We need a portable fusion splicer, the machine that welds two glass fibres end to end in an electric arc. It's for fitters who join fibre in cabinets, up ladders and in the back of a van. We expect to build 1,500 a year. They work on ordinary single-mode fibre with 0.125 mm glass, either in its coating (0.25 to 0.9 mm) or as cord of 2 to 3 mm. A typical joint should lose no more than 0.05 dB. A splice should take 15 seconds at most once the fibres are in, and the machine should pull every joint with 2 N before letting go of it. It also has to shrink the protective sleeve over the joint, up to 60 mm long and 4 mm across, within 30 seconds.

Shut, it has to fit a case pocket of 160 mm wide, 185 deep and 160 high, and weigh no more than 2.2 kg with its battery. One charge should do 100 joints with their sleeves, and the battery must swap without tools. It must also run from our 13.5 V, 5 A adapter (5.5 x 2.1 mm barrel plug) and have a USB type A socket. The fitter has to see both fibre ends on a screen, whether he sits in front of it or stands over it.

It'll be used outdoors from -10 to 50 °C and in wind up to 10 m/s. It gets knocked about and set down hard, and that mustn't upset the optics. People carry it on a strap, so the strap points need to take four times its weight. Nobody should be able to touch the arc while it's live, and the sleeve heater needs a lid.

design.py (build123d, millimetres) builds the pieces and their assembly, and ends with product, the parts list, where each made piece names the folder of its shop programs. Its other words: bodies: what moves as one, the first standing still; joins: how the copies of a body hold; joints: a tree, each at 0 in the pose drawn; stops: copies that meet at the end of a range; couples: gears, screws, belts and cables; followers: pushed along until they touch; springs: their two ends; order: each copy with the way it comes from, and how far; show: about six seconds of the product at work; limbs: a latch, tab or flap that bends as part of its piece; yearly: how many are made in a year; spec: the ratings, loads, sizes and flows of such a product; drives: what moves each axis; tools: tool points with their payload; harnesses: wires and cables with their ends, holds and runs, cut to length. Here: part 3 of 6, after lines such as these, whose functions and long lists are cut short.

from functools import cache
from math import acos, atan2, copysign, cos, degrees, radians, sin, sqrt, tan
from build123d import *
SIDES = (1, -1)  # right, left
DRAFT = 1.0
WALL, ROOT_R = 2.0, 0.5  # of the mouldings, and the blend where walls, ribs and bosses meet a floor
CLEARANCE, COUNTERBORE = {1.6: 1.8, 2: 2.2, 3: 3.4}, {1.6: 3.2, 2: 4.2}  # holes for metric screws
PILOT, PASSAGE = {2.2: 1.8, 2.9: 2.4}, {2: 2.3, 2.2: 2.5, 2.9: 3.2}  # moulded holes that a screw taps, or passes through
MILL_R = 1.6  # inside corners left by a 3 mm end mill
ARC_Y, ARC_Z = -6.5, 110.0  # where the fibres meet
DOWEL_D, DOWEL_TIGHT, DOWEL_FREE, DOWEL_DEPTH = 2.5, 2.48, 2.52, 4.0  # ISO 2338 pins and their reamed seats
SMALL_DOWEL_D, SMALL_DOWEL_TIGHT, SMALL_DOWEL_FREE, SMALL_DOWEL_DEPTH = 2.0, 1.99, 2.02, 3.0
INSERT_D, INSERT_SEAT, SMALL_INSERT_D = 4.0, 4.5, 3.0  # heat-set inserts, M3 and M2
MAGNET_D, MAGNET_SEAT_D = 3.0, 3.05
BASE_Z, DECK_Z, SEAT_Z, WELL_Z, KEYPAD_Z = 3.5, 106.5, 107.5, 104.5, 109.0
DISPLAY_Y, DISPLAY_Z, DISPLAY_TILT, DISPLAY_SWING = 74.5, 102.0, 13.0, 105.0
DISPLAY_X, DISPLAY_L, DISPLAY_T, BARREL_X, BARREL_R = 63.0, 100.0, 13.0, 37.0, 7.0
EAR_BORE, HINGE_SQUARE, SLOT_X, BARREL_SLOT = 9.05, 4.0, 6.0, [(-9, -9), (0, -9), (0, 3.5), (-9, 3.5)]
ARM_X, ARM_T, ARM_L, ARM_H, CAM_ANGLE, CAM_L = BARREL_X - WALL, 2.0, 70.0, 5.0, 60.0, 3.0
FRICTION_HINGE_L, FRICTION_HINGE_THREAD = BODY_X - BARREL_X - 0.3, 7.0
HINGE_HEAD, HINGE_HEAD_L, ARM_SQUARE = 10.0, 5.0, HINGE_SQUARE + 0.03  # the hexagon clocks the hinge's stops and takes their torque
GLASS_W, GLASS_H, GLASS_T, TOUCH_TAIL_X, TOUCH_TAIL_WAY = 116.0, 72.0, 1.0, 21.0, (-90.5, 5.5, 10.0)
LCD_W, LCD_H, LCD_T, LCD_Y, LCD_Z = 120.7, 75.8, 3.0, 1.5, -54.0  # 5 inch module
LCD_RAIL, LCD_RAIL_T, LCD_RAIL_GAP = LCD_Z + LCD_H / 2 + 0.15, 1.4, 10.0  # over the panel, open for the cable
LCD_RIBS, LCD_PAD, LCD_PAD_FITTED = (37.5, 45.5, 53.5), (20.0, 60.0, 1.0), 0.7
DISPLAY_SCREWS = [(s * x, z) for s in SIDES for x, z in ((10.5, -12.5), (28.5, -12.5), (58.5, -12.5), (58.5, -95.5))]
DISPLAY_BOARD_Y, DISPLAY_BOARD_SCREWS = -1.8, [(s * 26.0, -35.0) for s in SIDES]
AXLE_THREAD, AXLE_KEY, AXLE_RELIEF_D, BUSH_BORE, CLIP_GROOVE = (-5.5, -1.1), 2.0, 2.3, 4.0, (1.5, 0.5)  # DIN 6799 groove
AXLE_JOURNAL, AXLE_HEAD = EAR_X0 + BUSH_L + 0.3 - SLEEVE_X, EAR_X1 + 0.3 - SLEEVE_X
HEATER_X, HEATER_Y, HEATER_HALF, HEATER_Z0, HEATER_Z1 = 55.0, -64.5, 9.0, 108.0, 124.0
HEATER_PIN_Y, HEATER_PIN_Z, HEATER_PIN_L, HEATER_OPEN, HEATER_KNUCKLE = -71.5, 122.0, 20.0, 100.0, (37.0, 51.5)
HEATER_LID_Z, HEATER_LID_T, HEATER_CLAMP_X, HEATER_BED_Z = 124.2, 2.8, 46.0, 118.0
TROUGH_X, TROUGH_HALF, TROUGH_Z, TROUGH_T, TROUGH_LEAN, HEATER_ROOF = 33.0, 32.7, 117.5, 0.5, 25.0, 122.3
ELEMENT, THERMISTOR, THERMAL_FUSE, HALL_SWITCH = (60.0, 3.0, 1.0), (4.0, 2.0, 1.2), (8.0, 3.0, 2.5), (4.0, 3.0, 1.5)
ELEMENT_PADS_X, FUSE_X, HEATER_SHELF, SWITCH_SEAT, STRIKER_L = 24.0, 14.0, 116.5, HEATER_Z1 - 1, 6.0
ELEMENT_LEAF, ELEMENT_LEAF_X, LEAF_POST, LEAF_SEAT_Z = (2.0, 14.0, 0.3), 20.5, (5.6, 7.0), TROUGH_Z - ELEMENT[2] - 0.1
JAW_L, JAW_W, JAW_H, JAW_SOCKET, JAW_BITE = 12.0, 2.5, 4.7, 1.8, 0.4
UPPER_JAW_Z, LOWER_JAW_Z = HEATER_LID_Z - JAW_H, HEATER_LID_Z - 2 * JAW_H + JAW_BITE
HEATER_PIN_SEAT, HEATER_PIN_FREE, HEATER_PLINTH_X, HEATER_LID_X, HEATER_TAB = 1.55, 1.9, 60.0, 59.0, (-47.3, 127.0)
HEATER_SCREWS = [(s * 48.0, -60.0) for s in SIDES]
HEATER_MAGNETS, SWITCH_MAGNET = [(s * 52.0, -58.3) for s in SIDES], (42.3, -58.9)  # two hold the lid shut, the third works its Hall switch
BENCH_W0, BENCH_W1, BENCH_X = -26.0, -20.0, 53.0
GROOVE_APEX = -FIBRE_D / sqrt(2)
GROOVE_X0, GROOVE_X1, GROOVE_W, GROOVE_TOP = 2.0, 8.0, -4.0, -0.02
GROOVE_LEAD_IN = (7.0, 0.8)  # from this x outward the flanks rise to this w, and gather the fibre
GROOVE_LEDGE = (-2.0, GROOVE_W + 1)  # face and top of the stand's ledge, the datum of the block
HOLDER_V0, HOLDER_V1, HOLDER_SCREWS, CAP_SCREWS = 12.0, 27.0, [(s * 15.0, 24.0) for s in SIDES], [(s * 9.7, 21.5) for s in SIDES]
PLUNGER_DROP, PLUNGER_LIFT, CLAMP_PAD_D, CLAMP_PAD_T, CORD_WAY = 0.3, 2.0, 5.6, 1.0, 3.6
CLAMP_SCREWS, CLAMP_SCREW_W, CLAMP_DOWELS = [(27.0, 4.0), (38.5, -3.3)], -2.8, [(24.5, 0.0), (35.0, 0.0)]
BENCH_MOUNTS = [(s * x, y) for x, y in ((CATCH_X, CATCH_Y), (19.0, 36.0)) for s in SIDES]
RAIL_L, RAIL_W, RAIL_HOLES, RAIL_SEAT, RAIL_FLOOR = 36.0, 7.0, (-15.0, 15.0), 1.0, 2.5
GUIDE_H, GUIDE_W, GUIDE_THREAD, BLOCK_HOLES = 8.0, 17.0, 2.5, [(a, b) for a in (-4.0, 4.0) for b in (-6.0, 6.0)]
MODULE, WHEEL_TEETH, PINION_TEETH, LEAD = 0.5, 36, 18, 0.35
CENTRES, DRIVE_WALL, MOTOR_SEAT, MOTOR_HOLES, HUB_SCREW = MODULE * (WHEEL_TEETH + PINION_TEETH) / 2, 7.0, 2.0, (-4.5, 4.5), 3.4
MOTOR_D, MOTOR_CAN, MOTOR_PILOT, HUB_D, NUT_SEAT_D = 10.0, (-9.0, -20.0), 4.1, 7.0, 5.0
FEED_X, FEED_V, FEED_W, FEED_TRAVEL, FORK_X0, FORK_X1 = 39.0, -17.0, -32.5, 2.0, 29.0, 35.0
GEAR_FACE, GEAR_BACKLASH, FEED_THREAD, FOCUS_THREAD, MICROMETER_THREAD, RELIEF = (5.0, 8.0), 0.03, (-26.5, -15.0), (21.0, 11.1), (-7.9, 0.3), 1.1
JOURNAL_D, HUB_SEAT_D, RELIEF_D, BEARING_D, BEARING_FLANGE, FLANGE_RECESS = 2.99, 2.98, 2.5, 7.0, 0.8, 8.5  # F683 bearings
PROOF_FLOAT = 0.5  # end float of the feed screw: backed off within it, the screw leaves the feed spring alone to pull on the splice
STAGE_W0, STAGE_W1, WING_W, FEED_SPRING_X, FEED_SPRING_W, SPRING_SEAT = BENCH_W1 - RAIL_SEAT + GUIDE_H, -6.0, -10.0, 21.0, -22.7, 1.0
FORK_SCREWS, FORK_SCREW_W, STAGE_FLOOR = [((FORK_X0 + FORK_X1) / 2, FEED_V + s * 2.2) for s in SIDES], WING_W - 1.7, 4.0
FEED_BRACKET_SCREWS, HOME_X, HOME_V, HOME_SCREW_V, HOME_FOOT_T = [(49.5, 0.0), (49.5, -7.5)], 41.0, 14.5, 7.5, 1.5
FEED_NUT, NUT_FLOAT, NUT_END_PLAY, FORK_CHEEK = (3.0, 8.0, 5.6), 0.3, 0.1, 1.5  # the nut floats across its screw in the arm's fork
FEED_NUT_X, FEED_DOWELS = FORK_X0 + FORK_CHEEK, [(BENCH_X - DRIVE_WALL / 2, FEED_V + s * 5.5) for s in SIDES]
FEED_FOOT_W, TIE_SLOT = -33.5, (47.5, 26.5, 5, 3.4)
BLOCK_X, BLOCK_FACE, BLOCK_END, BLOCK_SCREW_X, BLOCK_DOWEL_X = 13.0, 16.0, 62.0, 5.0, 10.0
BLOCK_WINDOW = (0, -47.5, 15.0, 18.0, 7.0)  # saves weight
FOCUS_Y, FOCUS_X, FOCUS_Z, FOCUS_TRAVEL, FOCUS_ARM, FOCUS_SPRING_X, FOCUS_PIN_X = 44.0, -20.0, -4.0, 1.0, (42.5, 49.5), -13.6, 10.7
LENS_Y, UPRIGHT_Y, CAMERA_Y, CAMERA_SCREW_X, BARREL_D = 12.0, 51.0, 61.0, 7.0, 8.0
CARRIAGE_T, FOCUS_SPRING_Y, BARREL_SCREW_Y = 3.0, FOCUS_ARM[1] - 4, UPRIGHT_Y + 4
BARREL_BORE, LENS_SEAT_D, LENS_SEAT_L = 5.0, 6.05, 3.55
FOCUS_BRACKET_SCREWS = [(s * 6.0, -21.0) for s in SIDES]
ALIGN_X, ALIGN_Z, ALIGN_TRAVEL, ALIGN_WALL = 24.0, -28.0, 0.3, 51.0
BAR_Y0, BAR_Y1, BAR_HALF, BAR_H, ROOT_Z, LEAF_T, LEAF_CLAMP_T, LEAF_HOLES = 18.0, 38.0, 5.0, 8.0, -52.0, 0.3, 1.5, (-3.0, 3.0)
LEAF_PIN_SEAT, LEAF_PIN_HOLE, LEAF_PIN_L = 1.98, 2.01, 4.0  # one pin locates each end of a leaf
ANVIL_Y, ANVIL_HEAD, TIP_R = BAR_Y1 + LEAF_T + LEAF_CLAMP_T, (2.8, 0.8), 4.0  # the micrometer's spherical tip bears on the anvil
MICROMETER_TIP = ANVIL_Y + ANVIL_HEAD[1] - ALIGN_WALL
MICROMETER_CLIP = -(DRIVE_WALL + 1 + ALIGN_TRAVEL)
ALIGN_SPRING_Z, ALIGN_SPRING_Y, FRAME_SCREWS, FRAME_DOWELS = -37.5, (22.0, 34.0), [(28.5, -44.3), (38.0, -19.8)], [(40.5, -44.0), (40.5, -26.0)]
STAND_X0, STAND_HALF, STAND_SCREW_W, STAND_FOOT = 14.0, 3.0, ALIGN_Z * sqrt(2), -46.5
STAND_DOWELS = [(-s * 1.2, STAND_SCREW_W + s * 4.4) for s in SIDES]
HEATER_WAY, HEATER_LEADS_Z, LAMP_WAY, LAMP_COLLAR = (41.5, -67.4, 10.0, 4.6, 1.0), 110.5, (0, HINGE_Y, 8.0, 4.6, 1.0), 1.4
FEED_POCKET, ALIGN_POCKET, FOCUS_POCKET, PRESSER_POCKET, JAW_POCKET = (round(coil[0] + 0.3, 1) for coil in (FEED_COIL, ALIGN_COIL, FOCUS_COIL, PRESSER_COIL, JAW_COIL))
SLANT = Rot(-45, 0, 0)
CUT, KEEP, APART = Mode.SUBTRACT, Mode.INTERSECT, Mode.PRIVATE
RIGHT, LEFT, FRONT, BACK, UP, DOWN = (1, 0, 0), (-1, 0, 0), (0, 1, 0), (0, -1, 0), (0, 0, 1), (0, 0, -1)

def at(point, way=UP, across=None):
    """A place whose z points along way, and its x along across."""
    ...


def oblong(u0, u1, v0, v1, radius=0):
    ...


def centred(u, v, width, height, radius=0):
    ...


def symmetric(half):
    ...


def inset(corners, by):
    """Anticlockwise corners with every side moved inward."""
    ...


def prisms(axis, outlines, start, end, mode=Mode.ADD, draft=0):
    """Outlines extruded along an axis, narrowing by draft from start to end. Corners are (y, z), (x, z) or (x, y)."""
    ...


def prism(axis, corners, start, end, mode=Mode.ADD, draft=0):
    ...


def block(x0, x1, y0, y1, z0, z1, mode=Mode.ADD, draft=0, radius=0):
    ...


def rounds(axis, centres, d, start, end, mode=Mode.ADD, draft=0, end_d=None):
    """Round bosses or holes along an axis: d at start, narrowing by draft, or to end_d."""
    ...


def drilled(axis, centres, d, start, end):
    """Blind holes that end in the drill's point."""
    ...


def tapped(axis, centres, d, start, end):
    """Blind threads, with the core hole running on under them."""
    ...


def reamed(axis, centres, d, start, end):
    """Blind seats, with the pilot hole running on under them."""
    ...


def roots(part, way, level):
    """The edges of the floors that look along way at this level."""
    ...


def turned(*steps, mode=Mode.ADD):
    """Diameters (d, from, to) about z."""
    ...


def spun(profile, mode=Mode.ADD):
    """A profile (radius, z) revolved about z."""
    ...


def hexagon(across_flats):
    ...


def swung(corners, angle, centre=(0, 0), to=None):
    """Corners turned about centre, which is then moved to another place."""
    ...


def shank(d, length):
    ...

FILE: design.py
@cache
def make_cover_axle():
    """Its journal runs through bush and knuckle; z = 0 is the shoulder that is tightened on the sleeve, so no plastic is clamped."""
    r, (tip, end) = BUSH_BORE / 2 - 0.02, AXLE_THREAD
    relief = [(1.5, end), (AXLE_RELIEF_D / 2, end), (AXLE_RELIEF_D / 2, 0)]
    with BuildPart() as p:
        spun([*shank(3, -tip), *relief, (r, 0), (r, AXLE_JOURNAL), (3.1, AXLE_JOURNAL), (3.1, AXLE_HEAD - 0.3), (2.8, AXLE_HEAD), (0, AXLE_HEAD)])
        prism("z", hexagon(AXLE_KEY), AXLE_HEAD, AXLE_HEAD - AXLE_KEY, CUT)
        drilled("z", [(0, 0)], AXLE_KEY + 0.05, AXLE_HEAD, AXLE_HEAD - AXLE_KEY - 0.5)
    return p.part


# ---------------------------------------------------------------- Sleeve heater


def across_heater(half):
    return swung(symmetric(half), 0, to=(HEATER_Y, 0))


def trough_section(inward=0.0):
    """Half of the trough's outer face, or of a face so far inside it: a flat floor and a leaning flank."""
    lean, floor = radians(TROUGH_LEAN), 2.2
    top = (floor + (HEATER_ROOF - TROUGH_T * sin(lean) - TROUGH_Z) * tan(lean), HEATER_ROOF - TROUGH_T * sin(lean))
    return [(floor - inward * tan(radians(45) - lean / 2), TROUGH_Z + inward, 2 * TROUGH_T - inward), (top[0] - inward * cos(lean), top[1] + inward * sin(lean))]


def make_heater_trough():
    """Takes sleeves to 60 long and 4 across, and has room to grow in its cradles"""
    outer, inner = trough_section(), trough_section(TROUGH_T)
    with BuildPart() as p:
        prism("x", across_heater(outer + inner[::-1]), -TROUGH_HALF, TROUGH_HALF)
    return p.part


@cache
def make_element_spring():
    """A flat leaf on two posts; the element bends it by 0.2, and is pressed up against the trough with 7 N"""
    with BuildPart() as p:
        prism("z", centred(0, 0, *ELEMENT_LEAF[:2], 0.4), 0, ELEMENT_LEAF[2])
    return p.part


def make_heater_base():
    """The plinth, with the two end walls, the trough's cradles and the notched posts of the element's springs."""
    with BuildPart() as p:
        block(-HEATER_PLINTH_X, HEATER_PLINTH_X, HEATER_Y - HEATER_HALF - 0.5, HEATER_Y + HEATER_HALF + 2.5, DECK_Z, HEATER_Z0, radius=1.5)
        fillet(p.edges().group_by(Axis.Z)[-1], 0.6)
        for s in SIDES:
            block(s * (HEATER_X + 0.1), s * (HEATER_X + 2.2), HEATER_Y - HEATER_HALF + 0.6, HEATER_Y + HEATER_HALF, HEATER_Z0, HEATER_Z1 - 0.3, draft=0.5)
            prism("z", centred(s * (HEATER_X + 2.6), HEATER_Y, 2, CORD_WAY - 0.2), HEATER_Z1, HEATER_Z0, CUT, 0.5)  # flute under the notch
            prism("x", [(-74, 121.5), (-71, 124.5), (-74, 124.5)], s * HEATER_X, s * 60, CUT)
            block(s * (TROUGH_X - 1.3), s * (TROUGH_X + 1.1), HEATER_Y - 6, HEATER_Y + 6, HEATER_Z0, 120.5, draft=0.5)
            prisms("z", [oblong(s * ELEMENT_LEAF_X - 2.3, s * ELEMENT_LEAF_X + 2.3, *(HEATER_Y + way * y for y in LEAF_POST)) for way in SIDES], HEATER_Z0, LEAF_SEAT_Z + 1, draft=0.5)
            prism("z", centred(s * ELEMENT_LEAF_X, HEATER_Y, ELEMENT_LEAF[0] + 0.3, 2 * HEATER_HALF), LEAF_SEAT_Z, LEAF_SEAT_Z + 1, CUT)
        prism("x", across_heater(trough_section()), -TROUGH_X - 0.1, TROUGH_X + 0.1, CUT)
        prism("x", across_heater([(CORD_WAY / 2, HEATER_BED_Z, 1), (CORD_WAY / 2 + 0.3, HEATER_Z1)]), -HEATER_PLINTH_X, HEATER_PLINTH_X, CUT)  # passes cord of 3, level with the trough's floor
        rounds("z", HEATER_SCREWS, PASSAGE[2.2], DECK_Z, HEATER_Z0, CUT)
        prism("z", centred(*HEATER_WAY), DECK_Z, HEATER_Z0, CUT)
        prism("x", across_heater([(1.1, HEATER_LEADS_Z - 1.2, 1), (1.35, 121)]), TROUGH_X - 2, TROUGH_X + 2, CUT)  # grips the leads
    return p.part


def heater_housing_blank():
    y0, y1, bay = HEATER_Y - HEATER_HALF, HEATER_Y + HEATER_HALF, TROUGH_X + 1.3
    screw_x, screw_y = HEATER_SCREWS[0]
    with BuildPart() as hollow:
        block(-HEATER_X + 1.7, HEATER_X - 1.7, y0 + 1.7, y1 - 1.7, HEATER_Z0, HEATER_ROOF, draft=0.5)
        for s in SIDES:
            block(s * bay, s * HEATER_X, y0, HEATER_Y + 4, HEATER_Z1, HEATER_SHELF, CUT, 0.5)
            block(s * screw_x, s * HEATER_X, HEATER_Y, y1, HEATER_Z1, HEATER_SHELF, CUT, 0.5)
            block(s * (HEATER_CLAMP_X - JAW_L / 2 - 1.4), s * HEATER_X, HEATER_Y - JAW_W / 2 - 1.4, HEATER_Y + JAW_W / 2 + 1.4, HEATER_Z1, LOWER_JAW_Z - 1.4, CUT, 0.5)
            block(s * (screw_x - 2.5), s * (screw_x + 2.5), screw_y - 2.5, y1 + 2, HEATER_Z1, HEATER_Z0, CUT, 0.5, 2)
    with BuildPart() as p:
        block(-HEATER_X, HEATER_X, y0 - 0.12, y1, HEATER_Z0, HEATER_Z1, draft=0.5)
        fillet(p.edges().group_by(Axis.Z)[-1].sort_by(Axis.Y)[0], 2)
        add(hollow.part, mode=CUT)
        prism("z", centred(0, HEATER_Y, 2 * TROUGH_X, 7), HEATER_Z1, HEATER_BED_Z, CUT, DRAFT)
        prism("x", across_heater([(2.4, HEATER_BED_Z), (3.0, HEATER_Z1)]), -60, 60, CUT)
        for s in SIDES:
            block(s * (HEATER_KNUCKLE[0] - 0.3), s * (HEATER_KNUCKLE[1] + 0.3), y0 - 1, HEATER_PIN_Y + 2.9, HEATER_Z1, 118, CUT, 0.5)
            prism("z", centred(s * HEATER_CLAMP_X, HEATER_Y, JAW_L + 0.2, JAW_W + 0.2), HEATER_BED_Z, LOWER_JAW_Z, CUT, DRAFT)  # socket of the lower jaw
        rounds("z", HEATER_SCREWS, PILOT[2.2], HEATER_Z0, HEATER_BED_Z + 2, CUT, 0.5)
        rounds("z", HEATER_MAGNETS, 3.1, HEATER_Z1, HEATER_Z1 - STRIKER_L, CUT)
        prism("z", centred(*SWITCH_MAGNET, HALL_SWITCH[0] + 0.2, HALL_SWITCH[1] + 0.1), HEATER_ROOF, SWITCH_SEAT, CUT)
    return p.part


def make_heater_housing():
    """The base's end walls keep its hinge pins in."""
    with BuildPart() as p:
        add(heater_housing_blank())
        for s in SIDES:
            drilled("x", [(HEATER_PIN_Y, HEATER_PIN_Z)], HEATER_PIN_SEAT, s * HEATER_X, s * (HEATER_X - HEATER_PIN_L))
    return p.part


def make_heater_lid():
    """Smoky, with a long window, and a finger tab and dimple over each end clamp."""
    z0, z1, rear, pin = HEATER_LID_Z, HEATER_LID_Z + HEATER_LID_T, HEATER_PIN_Y - 1, [(HEATER_PIN_Y, HEATER_PIN_Z)]
    tab = [(rear, z0), (-51, z0, 6), (*HEATER_TAB, 0.6), (-48, 129.3, 0.6), (-52.5, z1, 6), (-69, z1, 6), (rear, z1 - 1.3)]
    with BuildPart() as p:
        prism("x", [(rear, z0), (-54.5, z0), (-54.5, z1, 1.5), (-69, z1, 6), (rear, z1 - 1.3)], -HEATER_KNUCKLE[0], HEATER_KNUCKLE[0])
        prism("z", symmetric([(35, -66, 1), (35, -57.5, 1), (0, -60, 150)]), z1, z1 - 1, CUT, 20)
        for s in SIDES:
            prism("x", tab, s * HEATER_KNUCKLE[0], s * HEATER_LID_X)
            prism("z", centred(s * (HEATER_CLAMP_X + 1), -62.5, 11, 11, 2), z1, z1 - 0.8, CUT, 45)
            for x in (39.5, 54.5):
                prism("x", [(-68.5, z1 - 0.3), (-62.5, z1 + 2, 12), (-56.5, z1 - 0.3)], s * (x - 0.7), s * (x + 0.7))
            rounds("x", pin, 4, s * HEATER_KNUCKLE[0], s * HEATER_KNUCKLE[1])
            prism("x", oblong(rear, HEATER_PIN_Y + 2, HEATER_PIN_Z, z0), s * HEATER_KNUCKLE[0], s * HEATER_KNUCKLE[1])
            rounds("x", pin, HEATER_PIN_FREE, s * HEATER_KNUCKLE[1], s * HEATER_KNUCKLE[0], CUT, 0.5)
            prism("z", centred(s * HEATER_CLAMP_X, HEATER_Y, JAW_L + 2, JAW_W + 2), z0, z0 - JAW_SOCKET, draft=0.5)  # socket of the jaw
            prism("z", centred(s * HEATER_CLAMP_X, HEATER_Y, JAW_L - 0.05, JAW_W - 0.05), z0 - JAW_SOCKET, z0, CUT)
        prism("z", symmetric([(56.5, rear - 1.5), (HEATER_LID_X, -65), (HEATER_LID_X, -46)]), 115, 135, KEEP)
        rounds("z", [*HEATER_MAGNETS, SWITCH_MAGNET], MAGNET_SEAT_D, z0, z0 + 1, CUT)
    return p.part


@cache
def make_heater_clamp():
    """A sponge jaw. One in the lid and one in the housing hold anything from bare coating to cord of 3 on the sleeve's axis"""
    with BuildPart() as p:
        prism("z", centred(0, 0, JAW_L, JAW_W), 0, JAW_H)
    return p.part


# ---------------------------------------------------------------- Display


def barrel_section(side, x0, x1, wall, low):
    """A length of the hinge barrel with its neck, or with a wall its hollow, drafted from the seam."""
    with BuildPart(mode=APART) as p:
        rounds("x", [(0, 0)], 2 * (BARREL_R - wall), -70, 70)
        prism("y", oblong(-70, 70, low - 1, 0), 0, side * (DISPLAY_T / 2 - wall))
        prism("y", oblong(x0, x1, low, 10), 0, side * 10, KEEP, DRAFT)
    return p.part


def display_half(side):
    """A half shell, front (1) or back (-1). The two clamp the hinge arms between them; a step joint locates them."""
    face, plan = side * DISPLAY_T / 2, oblong(-DISPLAY_X, DISPLAY_X, -DISPLAY_L, -BARREL_R - 1, 4.5)
    floor = face - side * WALL
    with BuildPart(mode=APART) as lip:
        prism("y", inset(plan, 1 - side * 0.05), 0, 1 + side * 0.1)
        prism("y", inset(plan, WALL + (side > 0)), -1, 2, CUT)
        prism("y", oblong(-70, 70, LCD_RAIL - 1, 0), -1, 2, CUT)
        rounds("y", DISPLAY_SCREWS, 12 - side * 0.2, -1, 2, CUT)
    with BuildPart(mode=APART) as p:
        prism("y", plan, 0, face, draft=2)
        fillet(p.edges().group_by(Axis.Y)[-1 if side > 0 else 0], 1.2)
        add(barrel_section(side, -BARREL_X, BARREL_X, 0, -11))
        prism("y", inset(plan, WALL), 0, floor, CUT, 2)
        fillet(roots(p, (0, -side, 0), floor), ROOT_R)
        add(barrel_section(side, -SLOT_X - 0.5, SLOT_X + 0.5, WALL, -12), mode=CUT)
        for s in SIDES:
            add(barrel_section(side, s * (SLOT_X + 1.7), s * (ARM_X - ARM_T - WALL), WALL, -12), mode=CUT)
            prism("y", oblong(s * LCD_RAIL_GAP, s * (DISPLAY_X - 1), LCD_RAIL, LCD_RAIL + LCD_RAIL_T), floor, 0, draft=0.5)
            add(barrel_section(side, s * (ARM_X - ARM_T - 0.1), s * (ARM_X + 0.1), WALL, LCD_RAIL - 1), mode=CUT)
        prism("x", centred(0, 0, HINGE_SQUARE, HINGE_SQUARE), -BARREL_X, BARREL_X, CUT)  # squares of the friction hinges
        prisms("x", [oblong(-9, 0, -4, 9), swung(BARREL_SLOT, -DISPLAY_SWING)], -SLOT_X, SLOT_X, CUT)  # slot for the cable and the deck's tongue
        rounds("y", DISPLAY_SCREWS, 5.6 if side > 0 else 6.8, floor, 0, draft=DRAFT)
        add(lip.part, mode=CUT if side > 0 else Mode.ADD)
    return p.part


def make_display_back():
    face, top = -DISPLAY_T / 2, LCD_Z + LCD_H / 2
    with BuildPart() as p:
        add(display_half(-1))
        rounds("y", DISPLAY_SCREWS, PASSAGE[2.2], face, 0, CUT)
        rounds("y", DISPLAY_SCREWS, 4.6, face, -WALL, CUT, DRAFT)
        for x in (s * x for s in SIDES for x in LCD_RIBS):  # ribs that stiffen the display and hold the LCD against the bezel
            rib = [(face + WALL, top + 1), (-0.1, top + 1), (-0.1, top - 0.3), (LCD_Y - LCD_PAD_FITTED, top - 2), (LCD_Y - LCD_PAD_FITTED, top - LCD_H + 8), (face + WALL, top - LCD_H + 2)]
            add(prism("x", rib, x - 2, x + 2, APART) & prism("y", centred(x, LCD_Z, 1.4, 100), face + WALL, LCD_Y, APART, 0.5))
        prisms("y", [centred(s * (ARM_X - ARM_T - 0.8), 12 - ARM_L, 1.4, 8) for s in SIDES], face + WALL, -1.5, draft=0.5)  # guide the arms
        rounds("y", DISPLAY_BOARD_SCREWS, 6.2, face + WALL, DISPLAY_BOARD_Y, draft=DRAFT)
        rounds("y", DISPLAY_BOARD_SCREWS, SMALL_INSERT_D, DISPLAY_BOARD_Y, face + 1.1, CUT)
    return p.part


def make_display_bezel():
    face = DISPLAY_T / 2
    with BuildPart() as p:
        add(display_half(1))
        rounds("y", DISPLAY_SCREWS, PILOT[2.2], 0, face - 1.3, CUT, 0.5)
        prism("y", centred(0, LCD_Z, 110, 66.5), face, 0, CUT)
        prism("y", centred(0, LCD_Z, GLASS_W + 0.4, GLASS_H + 0.4), face, face - GLASS_T, CUT)
        prism("y", centred(0, LCD_RAIL + LCD_RAIL_T / 2, 2 * LCD_RAIL_GAP + 2, LCD_RAIL_T), face - WALL, LCD_Y, draft=0.5)  # bridges the cable's way
        prisms("y", [centred(s * 38, LCD_Z - LCD_H / 2 - 0.75, 20, 1.2) for s in SIDES], face - WALL, LCD_Y + 0.5)
        prism("y", centred(TOUCH_TAIL_X, *TOUCH_TAIL_WAY), face - WALL, face - GLASS_T, CUT)
    return p.part


@cache
def make_display_arm():
    """Sits on a hinge's square and takes its torque down into the display; x is the display's y"""
    floor, head = DISPLAY_T / 2 - WALL, BARREL_R - WALL
    with BuildPart() as p:
        prism("z", [(-floor, 0), (-floor, -ARM_L, 1), (ARM_H / 2 - floor, -ARM_L, 1), (ARM_H - floor, -30), (ARM_H - floor, -15.5, 2), (floor, -13.5, 1), (floor, 0)], 0, ARM_T)
        turned((2 * head, 0, ARM_T))
        prism("z", centred(0, 0, ARM_SQUARE, ARM_SQUARE), 0, ARM_T, CUT)
    return p.part


@cache
def make_lcd_pad():
    length, width, thickness = LCD_PAD
    with BuildPart() as p:
        prism("z", centred(0, 0, length, width), 0, thickness)
    return p.part


def sector(angle, reach=12.0):
    """A wedge about +x."""
    return [(0, 0), *(swung([(reach, 0)], turn)[0] for turn in (-angle / 2, 0, angle / 2))]


@cache
def make_friction_hinge_case():
    """The shaft's cam runs in the notch at its mouth, which limits the swing."""
    with BuildPart() as p:
        turned((9, 0, FRICTION_HINGE_L))
        prism("z", hexagon(HINGE_HEAD), FRICTION_HINGE_L - HINGE_HEAD_L, FRICTION_HINGE_L)
        turned((3, FRICTION_HINGE_L - FRICTION_HINGE_THREAD, FRICTION_HINGE_L), mode=CUT)
        turned((5, 0, 12), mode=CUT)
        prism("z", sector(CAM_ANGLE + DISPLAY_SWING), 0, CAM_L + 0.1, CUT)
    return p.part


@cache
def make_friction_hinge_shaft():
    with BuildPart() as p:
        turned((8.5, 0, CAM_L))
        prism("z", sector(CAM_ANGLE), 0, CAM_L, KEEP)
        turned((5, -0.2, 12))
        prism("z", centred(0, 0, HINGE_SQUARE, HINGE_SQUARE), -0.2, -7)
        prism("z", centred(0, 0, HINGE_SQUARE, HINGE_SQUARE), -7, -9, draft=20)  # finds the square in the display
    return p.part


# ---------------------------------------------------------------- Bench and drives

# A drive's frame lies on the outer face of its wall, z along the screw; the motor is at y = -CENTRES.
FEED_DRIVE = at((BENCH_X, FEED_V, FEED_W), RIGHT, DOWN)
ALIGN_DRIVE = at((ALIGN_X, ALIGN_WALL, ALIGN_Z), FRONT, DOWN)
BESIDE = Pos(0, -CENTRES, 0)
FOCUS_MOTOR = at((FOCUS_X, BLOCK_END + MOTOR_SEAT, FOCUS_Z), BACK, DOWN)


def rail_seat(start, end):
    """A seat along x whose edge at -y is the rail's datum."""
    return oblong(start, end, -RAIL_W / 2, RAIL_W / 2 + 0.5, MILL_R)

def make_bench():
    """The datum plate of the whole mechanism."""
    arm_x, arm_v = BENCH_MOUNTS[2][0], BENCH_MOUNTS[2][1] - ARC_Y
    half = [(5.2, -12.5, 3), (5.2, -31, 1), (BENCH_X, -31, 2), (BENCH_X, -6, 2), (58, -6, 1), (58, 6, 1), (BENCH_X, 6, 2), (BENCH_X, 31, 2), (arm_x + 5, 31, 3), (arm_x + 5, arm_v + 4.5, 3), (arm_x - 5, arm_v + 4.5, 3), (arm_x - 5, 31, 3), (5.2, 31, 1), (5.2, 12.5, 3)]
    stand_way = STAND_HALF + 1
    with BuildPart() as p:
        prism("z", symmetric(half), BENCH_W0, BENCH_W1)
        for turn in (0, 180):
            with Locations(Rot(0, 0, turn)):
                block(STAND_X0 - 1.6, ALIGN_X - BAR_HALF + 1.6, -stand_way, stand_way, BENCH_W0, BENCH_W1, CUT, radius=MILL_R)
                prism("z", rail_seat(STAND_X0, 62), BENCH_W1, BENCH_W1 - RAIL_SEAT, CUT)
                block(FORK_X0 - FEED_TRAVEL, FORK_X1 + FEED_TRAVEL, FEED_V - 5.7, FEED_V + 5.7, BENCH_W0, BENCH_W1, CUT, radius=MILL_R)
                block(FEED_SPRING_X, FORK_X1, FEED_V - 3, FEED_V + 3, FEED_SPRING_W - FEED_POCKET / 2, BENCH_W1, CUT, radius=1.1)
                prism("z", centred(*TIE_SLOT, MILL_R), BENCH_W0, BENCH_W1, CUT)  # for a cable tie
                rounds("z", [*((FEED_X + x, 0) for x in RAIL_HOLES), *HOLDER_SCREWS, (HOME_X, HOME_V + HOME_SCREW_V)], 2, BENCH_W0, BENCH_W1, CUT)
                rounds("z", FEED_BRACKET_SCREWS, 3, BENCH_W0, BENCH_W1, CUT)
                rounds("z", FEED_DOWELS, SMALL_DOWEL_FREE, BENCH_W0, BENCH_W1, CUT)
                rounds("z", [(BLOCK_SCREW_X, 0)], CLEARANCE[3], BENCH_W0, BENCH_W1, CUT)
                rounds("z", [(BLOCK_DOWEL_X, 0)], DOWEL_FREE, BENCH_W0, BENCH_W1, CUT)
        rounds("z", [(x, y - ARC_Y) for x, y in BENCH_MOUNTS], 3, BENCH_W0, BENCH_W1, CUT)
    return p.part


def make_optics_block():
    """A roof prism, dowelled under the bench; each flank has the seat of a focus guide."""
    face = RAIL_SEAT - BLOCK_FACE
    flank = swung([(BLOCK_END, -BLOCK_FACE - 10), (BLOCK_END, face)], -45)
    with BuildPart() as p:
        prism("x", symmetric([*flank, (face * sqrt(2) - BENCH_W0, BENCH_W0)]), -BLOCK_X, BLOCK_X)
        prism("x", centred(*BLOCK_WINDOW), -BLOCK_X, BLOCK_X, CUT)
        tapped("z", [(s * BLOCK_SCREW_X, 0) for s in SIDES], 3, BENCH_W0, BENCH_W0 - 7.5)
        reamed("z", [(s * BLOCK_DOWEL_X, 0) for s in SIDES], DOWEL_TIGHT, BENCH_W0, BENCH_W0 - DOWEL_DEPTH)
        for turn in (0, 180):
            with Locations(Rot(0, 0, turn) * SLANT):
                prism("z", swung(rail_seat(24, 66), 90), -BLOCK_FACE, face + 1, CUT)
                tapped("z", [(0, FOCUS_Y + y) for y in RAIL_HOLES], 2, -BLOCK_FACE, -BLOCK_FACE - 4.5)
                reamed("z", [(FOCUS_PIN_X, FOCUS_Y)], DOWEL_TIGHT, face, -BLOCK_FACE - DOWEL_DEPTH)
                tapped("y", FOCUS_BRACKET_SCREWS, 3, BLOCK_END, BLOCK_END - 7.5)
                tapped("x", FRAME_SCREWS, 3, BLOCK_X, BLOCK_X - 6)
                reamed("x", FRAME_DOWELS, DOWEL_TIGHT, BLOCK_X, BLOCK_X - DOWEL_DEPTH)
    return p.part


@cache
def make_guide_rail():
    """Miniature ball guide, size 7, along x."""
    holes = [(x, 0) for x in (0, *RAIL_HOLES)]
    with BuildPart() as p:
        prism("x", symmetric([(3.5, 0), (3.5, 2.6), (2.9, 3.2), (3.5, 3.8), (3.5, 4.8)]), -RAIL_L / 2, RAIL_L / 2)
        rounds("z", holes, 2.4, 0, 5, CUT)
        rounds("z", holes, COUNTERBORE[2], RAIL_FLOOR, 5, CUT)
    return p.part


@cache
def make_guide_block():
    with BuildPart() as p:
        prism("z", centred(0, 0, 22.5, GUIDE_W), 1.5, GUIDE_H)
        prism("x", symmetric([(3.53, 0), (3.53, 2.6), (2.93, 3.2), (3.53, 3.8), (3.53, 4.9)]), -12, 12, CUT)
        rounds("z", BLOCK_HOLES, 2, GUIDE_H, GUIDE_H - GUIDE_THREAD, CUT)
    return p.part


@cache
def make_motor():
    """A 10 mm stepper on a 12 x 10 gearbox; its face is at z = 0."""
    with BuildPart() as p:
        prism("z", centred(0, 0, 12, MOTOR_D, 1), 0, MOTOR_CAN[0])
        turned((MOTOR_D, *MOTOR_CAN), (4, 0, 0.7))
        turned((3, 1, -5), mode=CUT)
        rounds("z", [(x, 0) for x in MOTOR_HOLES], 1.6, 0, -2.6, CUT)
    return p.part


@cache
def make_motor_shaft():
    with BuildPart() as p:
        turned((2.98, -5, 10))
        block(1, 2, -2, 2, 2, 10, CUT)
    return p.part


def gear_face(teeth):
    """Involute teeth of 20 degrees, the first on +x."""
    pitch = MODULE * teeth / 2
    base, root, tip = pitch * cos(radians(20)), pitch - 1.25 * MODULE, pitch + MODULE

    def involute(radius):
        angle = acos(min(base / radius, 1))
        return degrees(tan(angle) - angle)

    def point(radius, tooth, side):
        half = 90 / teeth - degrees(GEAR_BACKLASH / 2 / pitch) + involute(pitch) - involute(radius)
        return Vector(radius, 0).rotate(Axis.Z, 360 * tooth / teeth + side * half)

    start = max(base, root)
    with BuildSketch(mode=APART) as sketch:
        with BuildLine(mode=APART) as tooth:
            for s in SIDES:
                ThreePointArc(*(point(r, 0, s) for r in (start, pitch, tip)))
                if start > root:
                    Line(point(root, 0, s), point(start, 0, s))
            Line(point(tip, 0, -1), point(tip, 0, 1))
            Line(point(root, 0, 1), point(root, 1, -1))
        make_face([edge.rotate(Axis.Z, 360 * k / teeth) for k in range(teeth) for edge in tooth.edges()])
    return sketch.face()


def gear(teeth, nose):
    """A spur gear whose hub takes a set screw; the wheel's nose bears on the bearing or nut behind it."""
    with BuildPart() as p:
        extrude(Pos(0, 0, GEAR_FACE[0]) * gear_face(teeth), GEAR_FACE[1] - GEAR_FACE[0], dir=UP)
        turned((HUB_D, 1.8, GEAR_FACE[0]))
        if nose:
            turned((4.3, 0, 1.8))
        turned((3, 0, GEAR_FACE[1]), mode=CUT)
        rounds("x", [(0, HUB_SCREW)], 1.6, 0, 4, CUT)
    return p.part


@cache
def make_wheel():
    return gear(WHEEL_TEETH, nose=True)


@cache
def make_pinion():
    return gear(PINION_TEETH, nose=False)


@cache
def make_spindle_nut():
    """Tapped M3 x 0.35; its flange is below z = 0."""
    r = NUT_SEAT_D / 2 + 0.015
    with BuildPart() as p:
        spun([(1.5, -1), (3.25, -1), (3.25, 0), (r, 0), (r, DRIVE_WALL - 0.4), (2.3, DRIVE_WALL), (1.5, DRIVE_WALL)])
    return p.part


# ---------------------------------------------------------------- Feed


@cache
def make_feed_stage():
    """The ridge underneath is the datum of both the guide block and the feed arm."""
    holes, flag = [(FEED_X + x, v) for x, v in BLOCK_HOLES], (HOME_X - 7, HOME_X - 1.5)
    arm_wing = [(FORK_X0 - 0.5, -10, MILL_R), (FORK_X0 - 0.5, FEED_V - 4.8, 1), (FORK_X1 + 0.5, FEED_V - 4.8, 1), (FORK_X1 + 0.5, -10, MILL_R)]
    flag_wing = [(flag[1], 10, MILL_R), (flag[1], HOME_V + 0.5), (flag[0], HOME_V + 0.5), (flag[0], 10, MILL_R)]
    with BuildPart() as p:
        block(20, 52, -10, 10, STAGE_W0, STAGE_W1)
        block(20, 52, -25, 25, STAGE_W0, WING_W)
        block(20, 52, FEED_V + 4, -GUIDE_W / 2, STAGE_W0, STAGE_W0 - 1)
        block(20, 52, HOME_V - 0.5, 25, STAGE_W0, STAGE_W0 - 3)  # flag of the home switch
        prism("z", [(22, -10, 1), *arm_wing, (50, -10, 1), (50, 10, 1), *flag_wing, (22, 10, 1)], BENCH_W1, 0, KEEP)
        rounds("z", holes, CLEARANCE[2], STAGE_W0, STAGE_W1, CUT)
        rounds("z", holes, COUNTERBORE[2], STAGE_W0 + STAGE_FLOOR, STAGE_W1, CUT)
        rounds("z", FORK_SCREWS, CLEARANCE[1.6], STAGE_W0, WING_W, CUT)
        rounds("z", FORK_SCREWS, COUNTERBORE[1.6], FORK_SCREW_W, WING_W, CUT)
        rounds("z", [(x, s * v) for x, v in CLAMP_SCREWS for s in SIDES], 2, STAGE_W0, STAGE_W1, CUT)
        rounds("z", CLAMP_DOWELS, DOWEL_TIGHT, STAGE_W0, STAGE_W1, CUT)
    return p.part


@cache
def make_feed_arm():
    """Reaches down through the bench, whose slot limits the travel. The spring holds its forked end against the nut, which passes thrust alone."""
    (length, width, height), way = FEED_NUT, 3 + 2 * NUT_FLOAT
    foot = FEED_W - height / 2
    with BuildPart() as p:
        block(FORK_X0, FORK_X1, FEED_V - width / 2, FEED_V + width / 2, foot, STAGE_W0)
        rounds("x", [(FEED_V, FEED_W)], way, FORK_X0, FORK_X1, CUT)
        block(FORK_X0, FORK_X1, FEED_V - way / 2, FEED_V + way / 2, foot, FEED_W, CUT)
        block(FEED_NUT_X, FEED_NUT_X + length + NUT_END_PLAY, FEED_V - width, FEED_V + width, foot, FEED_W + height / 2 + NUT_FLOAT, CUT)
        rounds("x", [(FEED_V, FEED_SPRING_W)], FEED_POCKET, FORK_X0, FORK_X0 + SPRING_SEAT, CUT)
        tapped("z", FORK_SCREWS, 1.6, STAGE_W0, STAGE_W0 - 4.5)
    return p.part


@cache
def make_feed_nut():
    """Tapped M3 x 0.35; the screw centres it, and the roof of the fork keeps it from turning."""
    length, width, height = FEED_NUT
    with BuildPart() as p:
        prism("x", centred(FEED_V, FEED_W, width, height), FEED_NUT_X, FEED_NUT_X + length)
        rounds("x", [(FEED_V, FEED_W)], 3, FEED_NUT_X, FEED_NUT_X + length, CUT)
    return p.part


def motor_holes():
    """Pilot and screw holes through a motor's seat, whose face away from the motor is at z = 0."""
    turned((MOTOR_PILOT, 0, -MOTOR_SEAT), mode=CUT)
    rounds("z", [(x, 0) for x in MOTOR_HOLES], CLEARANCE[1.6], 0, -MOTOR_SEAT, CUT)


@cache
def make_feed_bracket():
    """One reamed bore takes both flanged bearings of the feed screw."""
    end, low = FEED_V - CENTRES - 6, FEED_W - 6.5
    with BuildPart() as p:
        prism("x", [(end, BENCH_W0), (end, low, 1), (FEED_V + 5, low, 2), (FEED_V + 5, FEED_FOOT_W, MILL_R), (4, FEED_FOOT_W, 1), (4, BENCH_W0)], BENCH_X - DRIVE_WALL, BENCH_X)
        block(BENCH_X - DRIVE_WALL, BENCH_X - MOTOR_SEAT, -40, FEED_V - CENTRES + 5.5, -45, BENCH_W0, CUT)
        rounds("z", FEED_BRACKET_SCREWS, CLEARANCE[3], FEED_FOOT_W, BENCH_W0, CUT)
        reamed("z", FEED_DOWELS, SMALL_DOWEL_TIGHT, BENCH_W0, BENCH_W0 - SMALL_DOWEL_DEPTH)
        with Locations(FEED_DRIVE):
            turned((BEARING_D - 0.01, 0, -DRIVE_WALL), (FLANGE_RECESS, 0, -BEARING_FLANGE - PROOF_FLOAT), (FLANGE_RECESS, BEARING_FLANGE - DRIVE_WALL, -DRIVE_WALL), mode=CUT)
        with Locations(FEED_DRIVE * BESIDE):
            motor_holes()
    return p.part


@cache
def make_bearing_outer_ring():
    with BuildPart() as p:
        turned((BEARING_D, 0, 3), (8.1, 0, BEARING_FLANGE))
        turned((4.4, 0, 3), mode=CUT)
    return p.part


def drive_flat():
    """The flat on which a wheel's set screw bears."""
    block(1, 2, -2, 2, 2.2, 9, CUT)


@cache
def make_feed_screw():
    """M3 x 0.35 below the collar, which the feed spring holds on the inner bearing; above it a ground journal that slides in both bearings, and the wheel's seat. In the drive's frame."""
    (tip, end), journal, seat = FEED_THREAD, JOURNAL_D / 2, HUB_SEAT_D / 2
    relief = [(1.5, end), (RELIEF_D / 2, end), (RELIEF_D / 2, end + RELIEF)]
    with BuildPart() as p:
        spun([*shank(3, -tip), *relief, (2.15, end + RELIEF), (2.15, -DRIVE_WALL), (journal, -DRIVE_WALL), (journal, -0.3), (seat, -0.1), (seat, 7.7), (1.2, 8), (0, 8)])
        drive_flat()
    return p.part


@cache
def make_home_switch():
    with BuildPart() as p:
        block(-2.5, 2.5, -4, 4, 0, 6.4)
        block(-2.5, 2.5, 4, 10, 0, HOME_FOOT_T)
        block(-3, 3, -1.5, 1.5, 2.5, 7, CUT)
        rounds("z", [(0, HOME_SCREW_V)], CLEARANCE[2], 0, HOME_FOOT_T, CUT)
    return p.part


# ---------------------------------------------------------------- Alignment


def leaf_holes(z):
    """One bore, reamed right through, holds the pins of both leaves in line."""
    rounds("y", [(ALIGN_X, z)], LEAF_PIN_SEAT, BAR_Y0, BAR_Y1, CUT)
    for y0, y1 in ((BAR_Y0, BAR_Y0 + 4.2), (BAR_Y1, BAR_Y1 - 4.2)):
        tapped("y", [(ALIGN_X + x, z) for x in LEAF_HOLES], 1.6, y0, y1)


@cache
def make_alignment_frame():
    """Screwed to the optics block; carries the leaves' root, the micrometer's nut and the motor."""
    x0, x1, low, wall, finger = ALIGN_X - BAR_HALF, ALIGN_X + BAR_HALF, ROOT_Z - BAR_H / 2, ALIGN_WALL - DRIVE_WALL, ALIGN_SPRING_Y[0]
    plate = [(BAR_Y0, low), (BAR_Y1, low), (ALIGN_WALL, -44), (ALIGN_WALL, -16.5), (34, -16.5), (34, -26), (38, -30, 3.2), (30, -38, 3.2), (26, -34), (BAR_Y0, -34)]
    root = [(BAR_Y0, low), (BAR_Y1, low), (BAR_Y1, low + BAR_H), (finger, low + BAR_H, 3.2), (finger, -34), (BAR_Y0 + 1, -34), (BAR_Y0 + 1, low + BAR_H + 1.5, 3.2), (BAR_Y0, low + BAR_H)]
    with BuildPart() as p:
        prism("x", plate, BLOCK_X, x0 - 0.5)
        prism("x", root, BLOCK_X, x1)
        block(BLOCK_X, ALIGN_X + CENTRES + 6, wall, ALIGN_WALL, ALIGN_Z - 7, ALIGN_Z + 7)
        block(ALIGN_X + CENTRES - 5.5, 50, wall, ALIGN_WALL - MOTOR_SEAT, -40, -15, CUT)
        rounds("y", [(ALIGN_X, ALIGN_Z)], NUT_SEAT_D, wall, ALIGN_WALL, CUT)
        rounds("x", FRAME_SCREWS, CLEARANCE[3], BLOCK_X, x0, CUT)
        rounds("x", FRAME_DOWELS, DOWEL_FREE, BLOCK_X, x0, CUT)
        rounds("y", [(ALIGN_X, ALIGN_SPRING_Z)], ALIGN_POCKET, finger, finger - SPRING_SEAT, CUT)
        leaf_holes(ROOT_Z)
        with Locations(ALIGN_DRIVE * BESIDE):
            motor_holes()
    return p.part


@cache
def make_flexure_bar():
    """The moving side of the parallelogram, guided by its two leaves alone; its finger takes the return spring. Pins set the leaves' span; its outer face and the root's lie on one gauge plate while they are screwed tight."""
    z0, z1, finger = ALIGN_Z - BAR_H / 2, ALIGN_Z + BAR_H / 2, ALIGN_SPRING_Y[1]
    side = [(BAR_Y0, z1), (BAR_Y0, z0), (finger, z0, MILL_R), (finger, -41), (BAR_Y1 - 1, -41), (BAR_Y1 - 1, z0 - 1.5, MILL_R), (BAR_Y1, z0), (BAR_Y1, z1)]
    with BuildPart() as p:
        prism("x", side, ALIGN_X - BAR_HALF, ALIGN_X + BAR_HALF)
        rounds("x", swung([(0, STAND_SCREW_W)], 45), CLEARANCE[3], 0, 40, CUT)
        reamed("x", swung(STAND_DOWELS, 45), SMALL_DOWEL_TIGHT, ALIGN_X - BAR_HALF, ALIGN_X - BAR_HALF + SMALL_DOWEL_DEPTH)
        rounds("y", [(ALIGN_X, ALIGN_SPRING_Z)], ALIGN_POCKET, finger, finger + SPRING_SEAT, CUT)
        leaf_holes(ALIGN_Z)
    return p.part


@cache
def make_flexure_leaf(pin_hole=LEAF_PIN_HOLE):
    span = ALIGN_Z - ROOT_Z
    with BuildPart() as p:
        prism("z", centred(0, 0, 2 * BAR_HALF, span + BAR_H, 0.5), 0, LEAF_T)
        prism("z", centred(0, 0, 5, span - BAR_H - 1, 2), 0, LEAF_T, CUT)
        rounds("z", [(x, s * span / 2) for x in LEAF_HOLES for s in SIDES], CLEARANCE[1.6], 0, LEAF_T, CUT)
        rounds("z", [(0, s * span / 2) for s in SIDES], pin_hole, 0, LEAF_T, CUT)
    return p.part


@cache
def make_leaf_clamp():
    with BuildPart() as p:
        prism("z", centred(0, 0, 2 * BAR_HALF, BAR_H, 0.5), 0, LEAF_CLAMP_T)
        rounds("z", [(x, 0) for x in LEAF_HOLES], CLEARANCE[1.6], 0, LEAF_CLAMP_T, CUT)
        turned((CLEARANCE[2], 0, LEAF_CLAMP_T), mode=CUT)
    return p.part


@cache
def make_anvil(stock=0.0):
    """Hardened; its shank is the outer leaf's pin, and its lapped head lies on the leaf clamp. With stock, the piece before it is ground."""
    r, length, (head_d, head_t) = SMALL_DOWEL_D / 2 + stock, LEAF_CLAMP_T + LEAF_T + SMALL_DOWEL_DEPTH, ANVIL_HEAD
    with BuildPart() as p:
        spun([(0, -length), (0.8, -length), (r, r - 0.8 - length), (r, 0), (head_d / 2, 0), (head_d / 2, head_t + stock), (0, head_t + stock)])
    return p.part


@cache
def make_micrometer(stock=0.0):
    """M3 x 0.35, with a hardened spherical tip and a groove for a DIN 6799 clip, which runs clear of the leaf screws' heads; in the drive's frame. With stock, before tip and wheel seat are ground."""
    tip, (start, end), (groove_d, groove_w) = MICROMETER_TIP - stock, MICROMETER_THREAD, CLIP_GROOVE
    rim = tip + TIP_R - sqrt(TIP_R**2 - 1)
    groove = [(1, MICROMETER_CLIP - groove_w), (groove_d / 2, MICROMETER_CLIP - groove_w), (groove_d / 2, MICROMETER_CLIP), (1, MICROMETER_CLIP)]
    relief = [(1.5, end), (RELIEF_D / 2, end), (RELIEF_D / 2, end + RELIEF), (HUB_SEAT_D / 2 + stock, end + RELIEF)]
    with BuildPart() as p:
        with BuildSketch(Plane.XZ):
            with BuildLine():
                Polyline((1, rim), (0, rim), (0, tip))
                TangentArc((0, tip), (1, rim), tangent=(1, 0))
            make_face()
        revolve(axis=Axis.Z)
        spun([(0, rim), (1, rim), *groove, (1, start), (1.5, start + 0.5), *relief, (HUB_SEAT_D / 2 + stock, 8), (1.2, 8.3), (0, 8.3)])
        drive_flat()
    return p.part


@cache
def make_groove_stand():
    """Dowelled to the flexure bar; the groove block is bonded against the ledge on its top."""
    x1, (ledge_v, ledge_w) = ALIGN_X - BAR_HALF, GROOVE_LEDGE
    side = [(GROOVE_X0, GROOVE_W), (GROOVE_X0, -16.3), (STAND_X0, -16.3, MILL_R), (STAND_X0, STAND_FOOT), (x1, STAND_FOOT), (x1, -12.3), (GROOVE_X1, -12.3, 2), (GROOVE_X1, GROOVE_W)]
    with BuildPart() as p:
        prism("y", side, -STAND_HALF, STAND_HALF)
        block(GROOVE_X0, GROOVE_X1, -STAND_HALF, ledge_v, GROOVE_W, ledge_w)
        rounds("x", [(0, STAND_SCREW_W)], 3, STAND_X0, x1, CUT)
        rounds("x", STAND_DOWELS, SMALL_DOWEL_FREE, STAND_X0, x1, CUT)
    return p.part


@cache
def make_groove_block(stock=0.0):
    """A 90 degree groove that centres IEC 60793 glass of 0.125 on the arc; glass of 0.08 still stands proud of it. With stock, the block before it is ground."""
    (lead_x, lead_w), (ledge_v, ledge_w), apex = GROOVE_LEAD_IN, GROOVE_LEDGE, GROOVE_APEX + 2 * stock
    with BuildPart() as p:
        for start, top in ((GROOVE_X0, GROOVE_TOP + stock), (lead_x, lead_w)):
            prism("x", symmetric([(STAND_HALF, GROOVE_W - stock), (STAND_HALF, -1.2), (STAND_HALF - 0.8 * (top + 1.2), top)]), start, GROOVE_X1)
        prism("x", symmetric([(0, apex), (1, apex + 1)]), GROOVE_X0, GROOVE_X1, CUT)
        block(GROOVE_X0, GROOVE_X1, -STAND_HALF, ledge_v - stock, GROOVE_W - stock, ledge_w + 0.2, CUT)
    return p.part


# ---------------------------------------------------------------- Microscopes


@cache
def make_focus_carriage():
    """Carries barrel and camera; its arm takes the nut and the spring, its ledge lies against the guide block."""
    z0, (arm0, arm1) = GUIDE_H - BLOCK_FACE, FOCUS_ARM
    arm = [(-10, arm1, MILL_R), (FOCUS_X - 4.5, arm1, 1), (FOCUS_X - 4.5, arm0, 1), (-10, arm0, MILL_R)]
    with BuildPart() as p:
        block(-30, 20, 30, 70, z0, z0 + CARRIAGE_T)
        block(GUIDE_W / 2, 20, 30, 70, z0, z0 - 1)
        prism("z", [(-30, arm0 - 2), (-8.5, arm0 - 2), (-8.5, UPRIGHT_Y, MILL_R), (0, UPRIGHT_Y), (0, 70), (-30, 70)], z0, 0)
        block(-10, 10, UPRIGHT_Y, CAMERA_Y, z0, 7)
        prism("z", [(-10, FOCUS_Y - 7.5), (13.5, FOCUS_Y - 7.5, 1), (13.5, CAMERA_Y, 1), (-10, CAMERA_Y), *arm], -20, 20, KEEP)
        rounds("y", [(0, 0)], BARREL_D, UPRIGHT_Y, CAMERA_Y, CUT)
        rounds("z", [(0, BARREL_SCREW_Y)], 2, 0, 7, CUT)
        tapped("y", [(s * CAMERA_SCREW_X, 0) for s in SIDES], 1.6, CAMERA_Y, CAMERA_Y - 4.5)
        rounds("y", [(FOCUS_X, FOCUS_Z)], NUT_SEAT_D, arm0, arm1, CUT)
        rounds("y", [(FOCUS_SPRING_X, FOCUS_Z)], FOCUS_POCKET, arm1, FOCUS_SPRING_Y, CUT)
        rounds("z", [(x, FOCUS_Y + y) for y, x in BLOCK_HOLES], CLEARANCE[2], z0, 0, CUT)
        with BuildSketch(Plane.XY.offset(z0)):
            with Locations((FOCUS_PIN_X, FOCUS_Y)):
                SlotOverall(DOWEL_D + 2 * FOCUS_TRAVEL, DOWEL_D + 0.3, rotation=90)
        extrude(amount=CARRIAGE_T, both=True, mode=CUT)
    return p.part


@cache
def make_focus_bracket():
    with BuildPart() as p:
        prism("y", [(11, -26, 2), (11, -16.5, 1), (-10.8, -16.5, 1), (-10.8, 3.5, 1), (-26, 3.5, 2), (-26, -14, 3), (-14, -26, 3)], BLOCK_END, BLOCK_END + MOTOR_SEAT)
        rounds("y", FOCUS_BRACKET_SCREWS, CLEARANCE[3], BLOCK_END, BLOCK_END + MOTOR_SEAT, CUT)
        rounds("y", [(FOCUS_SPRING_X, FOCUS_Z)], DOWEL_TIGHT, BLOCK_END, BLOCK_END + MOTOR_SEAT, CUT)  # for the spring's pin
        with Locations(FOCUS_MOTOR * Pos(0, 0, MOTOR_SEAT)):
            motor_holes()
    return p.part


@cache
def make_focus_screw():
    """A hub for the motor's shaft, and M3 x 0.35 beyond it."""
    tip, end = FOCUS_THREAD
    with BuildPart() as p:
        spun([(0, 2), (HUB_D / 2 - 0.2, 2), (HUB_D / 2, 2.2), (HUB_D / 2, end - RELIEF), (RELIEF_D / 2, end - RELIEF), (RELIEF_D / 2, end), (1.5, end), (1.5, tip - 0.3), (1.2, tip), (0, tip)])
        reamed("z", [(0, 0)], 3, 2, 8.1)
        rounds("x", [(0, HUB_SCREW + 1)], 1.6, 0, 4, CUT)
    return p.part


@cache
def make_microscope_barrel():
    """z from its nose: lens seat, aperture stop, and a shoulder that stops on the carriage."""
    r, shoulder, end = BARREL_D / 2 - 0.015, UPRIGHT_Y - LENS_Y, CAMERA_Y - LENS_Y - 2
    with BuildPart() as p:
        spun([(LENS_SEAT_D / 2, 0), (r - 0.3, 0), (r, 0.3), (r, shoulder - 1.5), (4.75, shoulder - 1.5), (4.75, shoulder), (r, shoulder), (r, end - 0.3), (r - 0.3, end), (BARREL_BORE / 2, end), (BARREL_BORE / 2, LENS_SEAT_L), (LENS_SEAT_D / 2, LENS_SEAT_L)])
    return p.part


@cache
def make_lens():
    """Its flat face, at z = 0, looks at the fibre."""
    with BuildPart() as p:
        with BuildSketch(Plane.XZ):
            with BuildLine():
                Polyline((3, 2.3), (3, 0), (0, 0), (0, 3))
                TangentArc((0, 3), (3, 2.3), tangent=(1, 0))
            make_face()
        revolve(axis=Axis.Z)
    return p.part
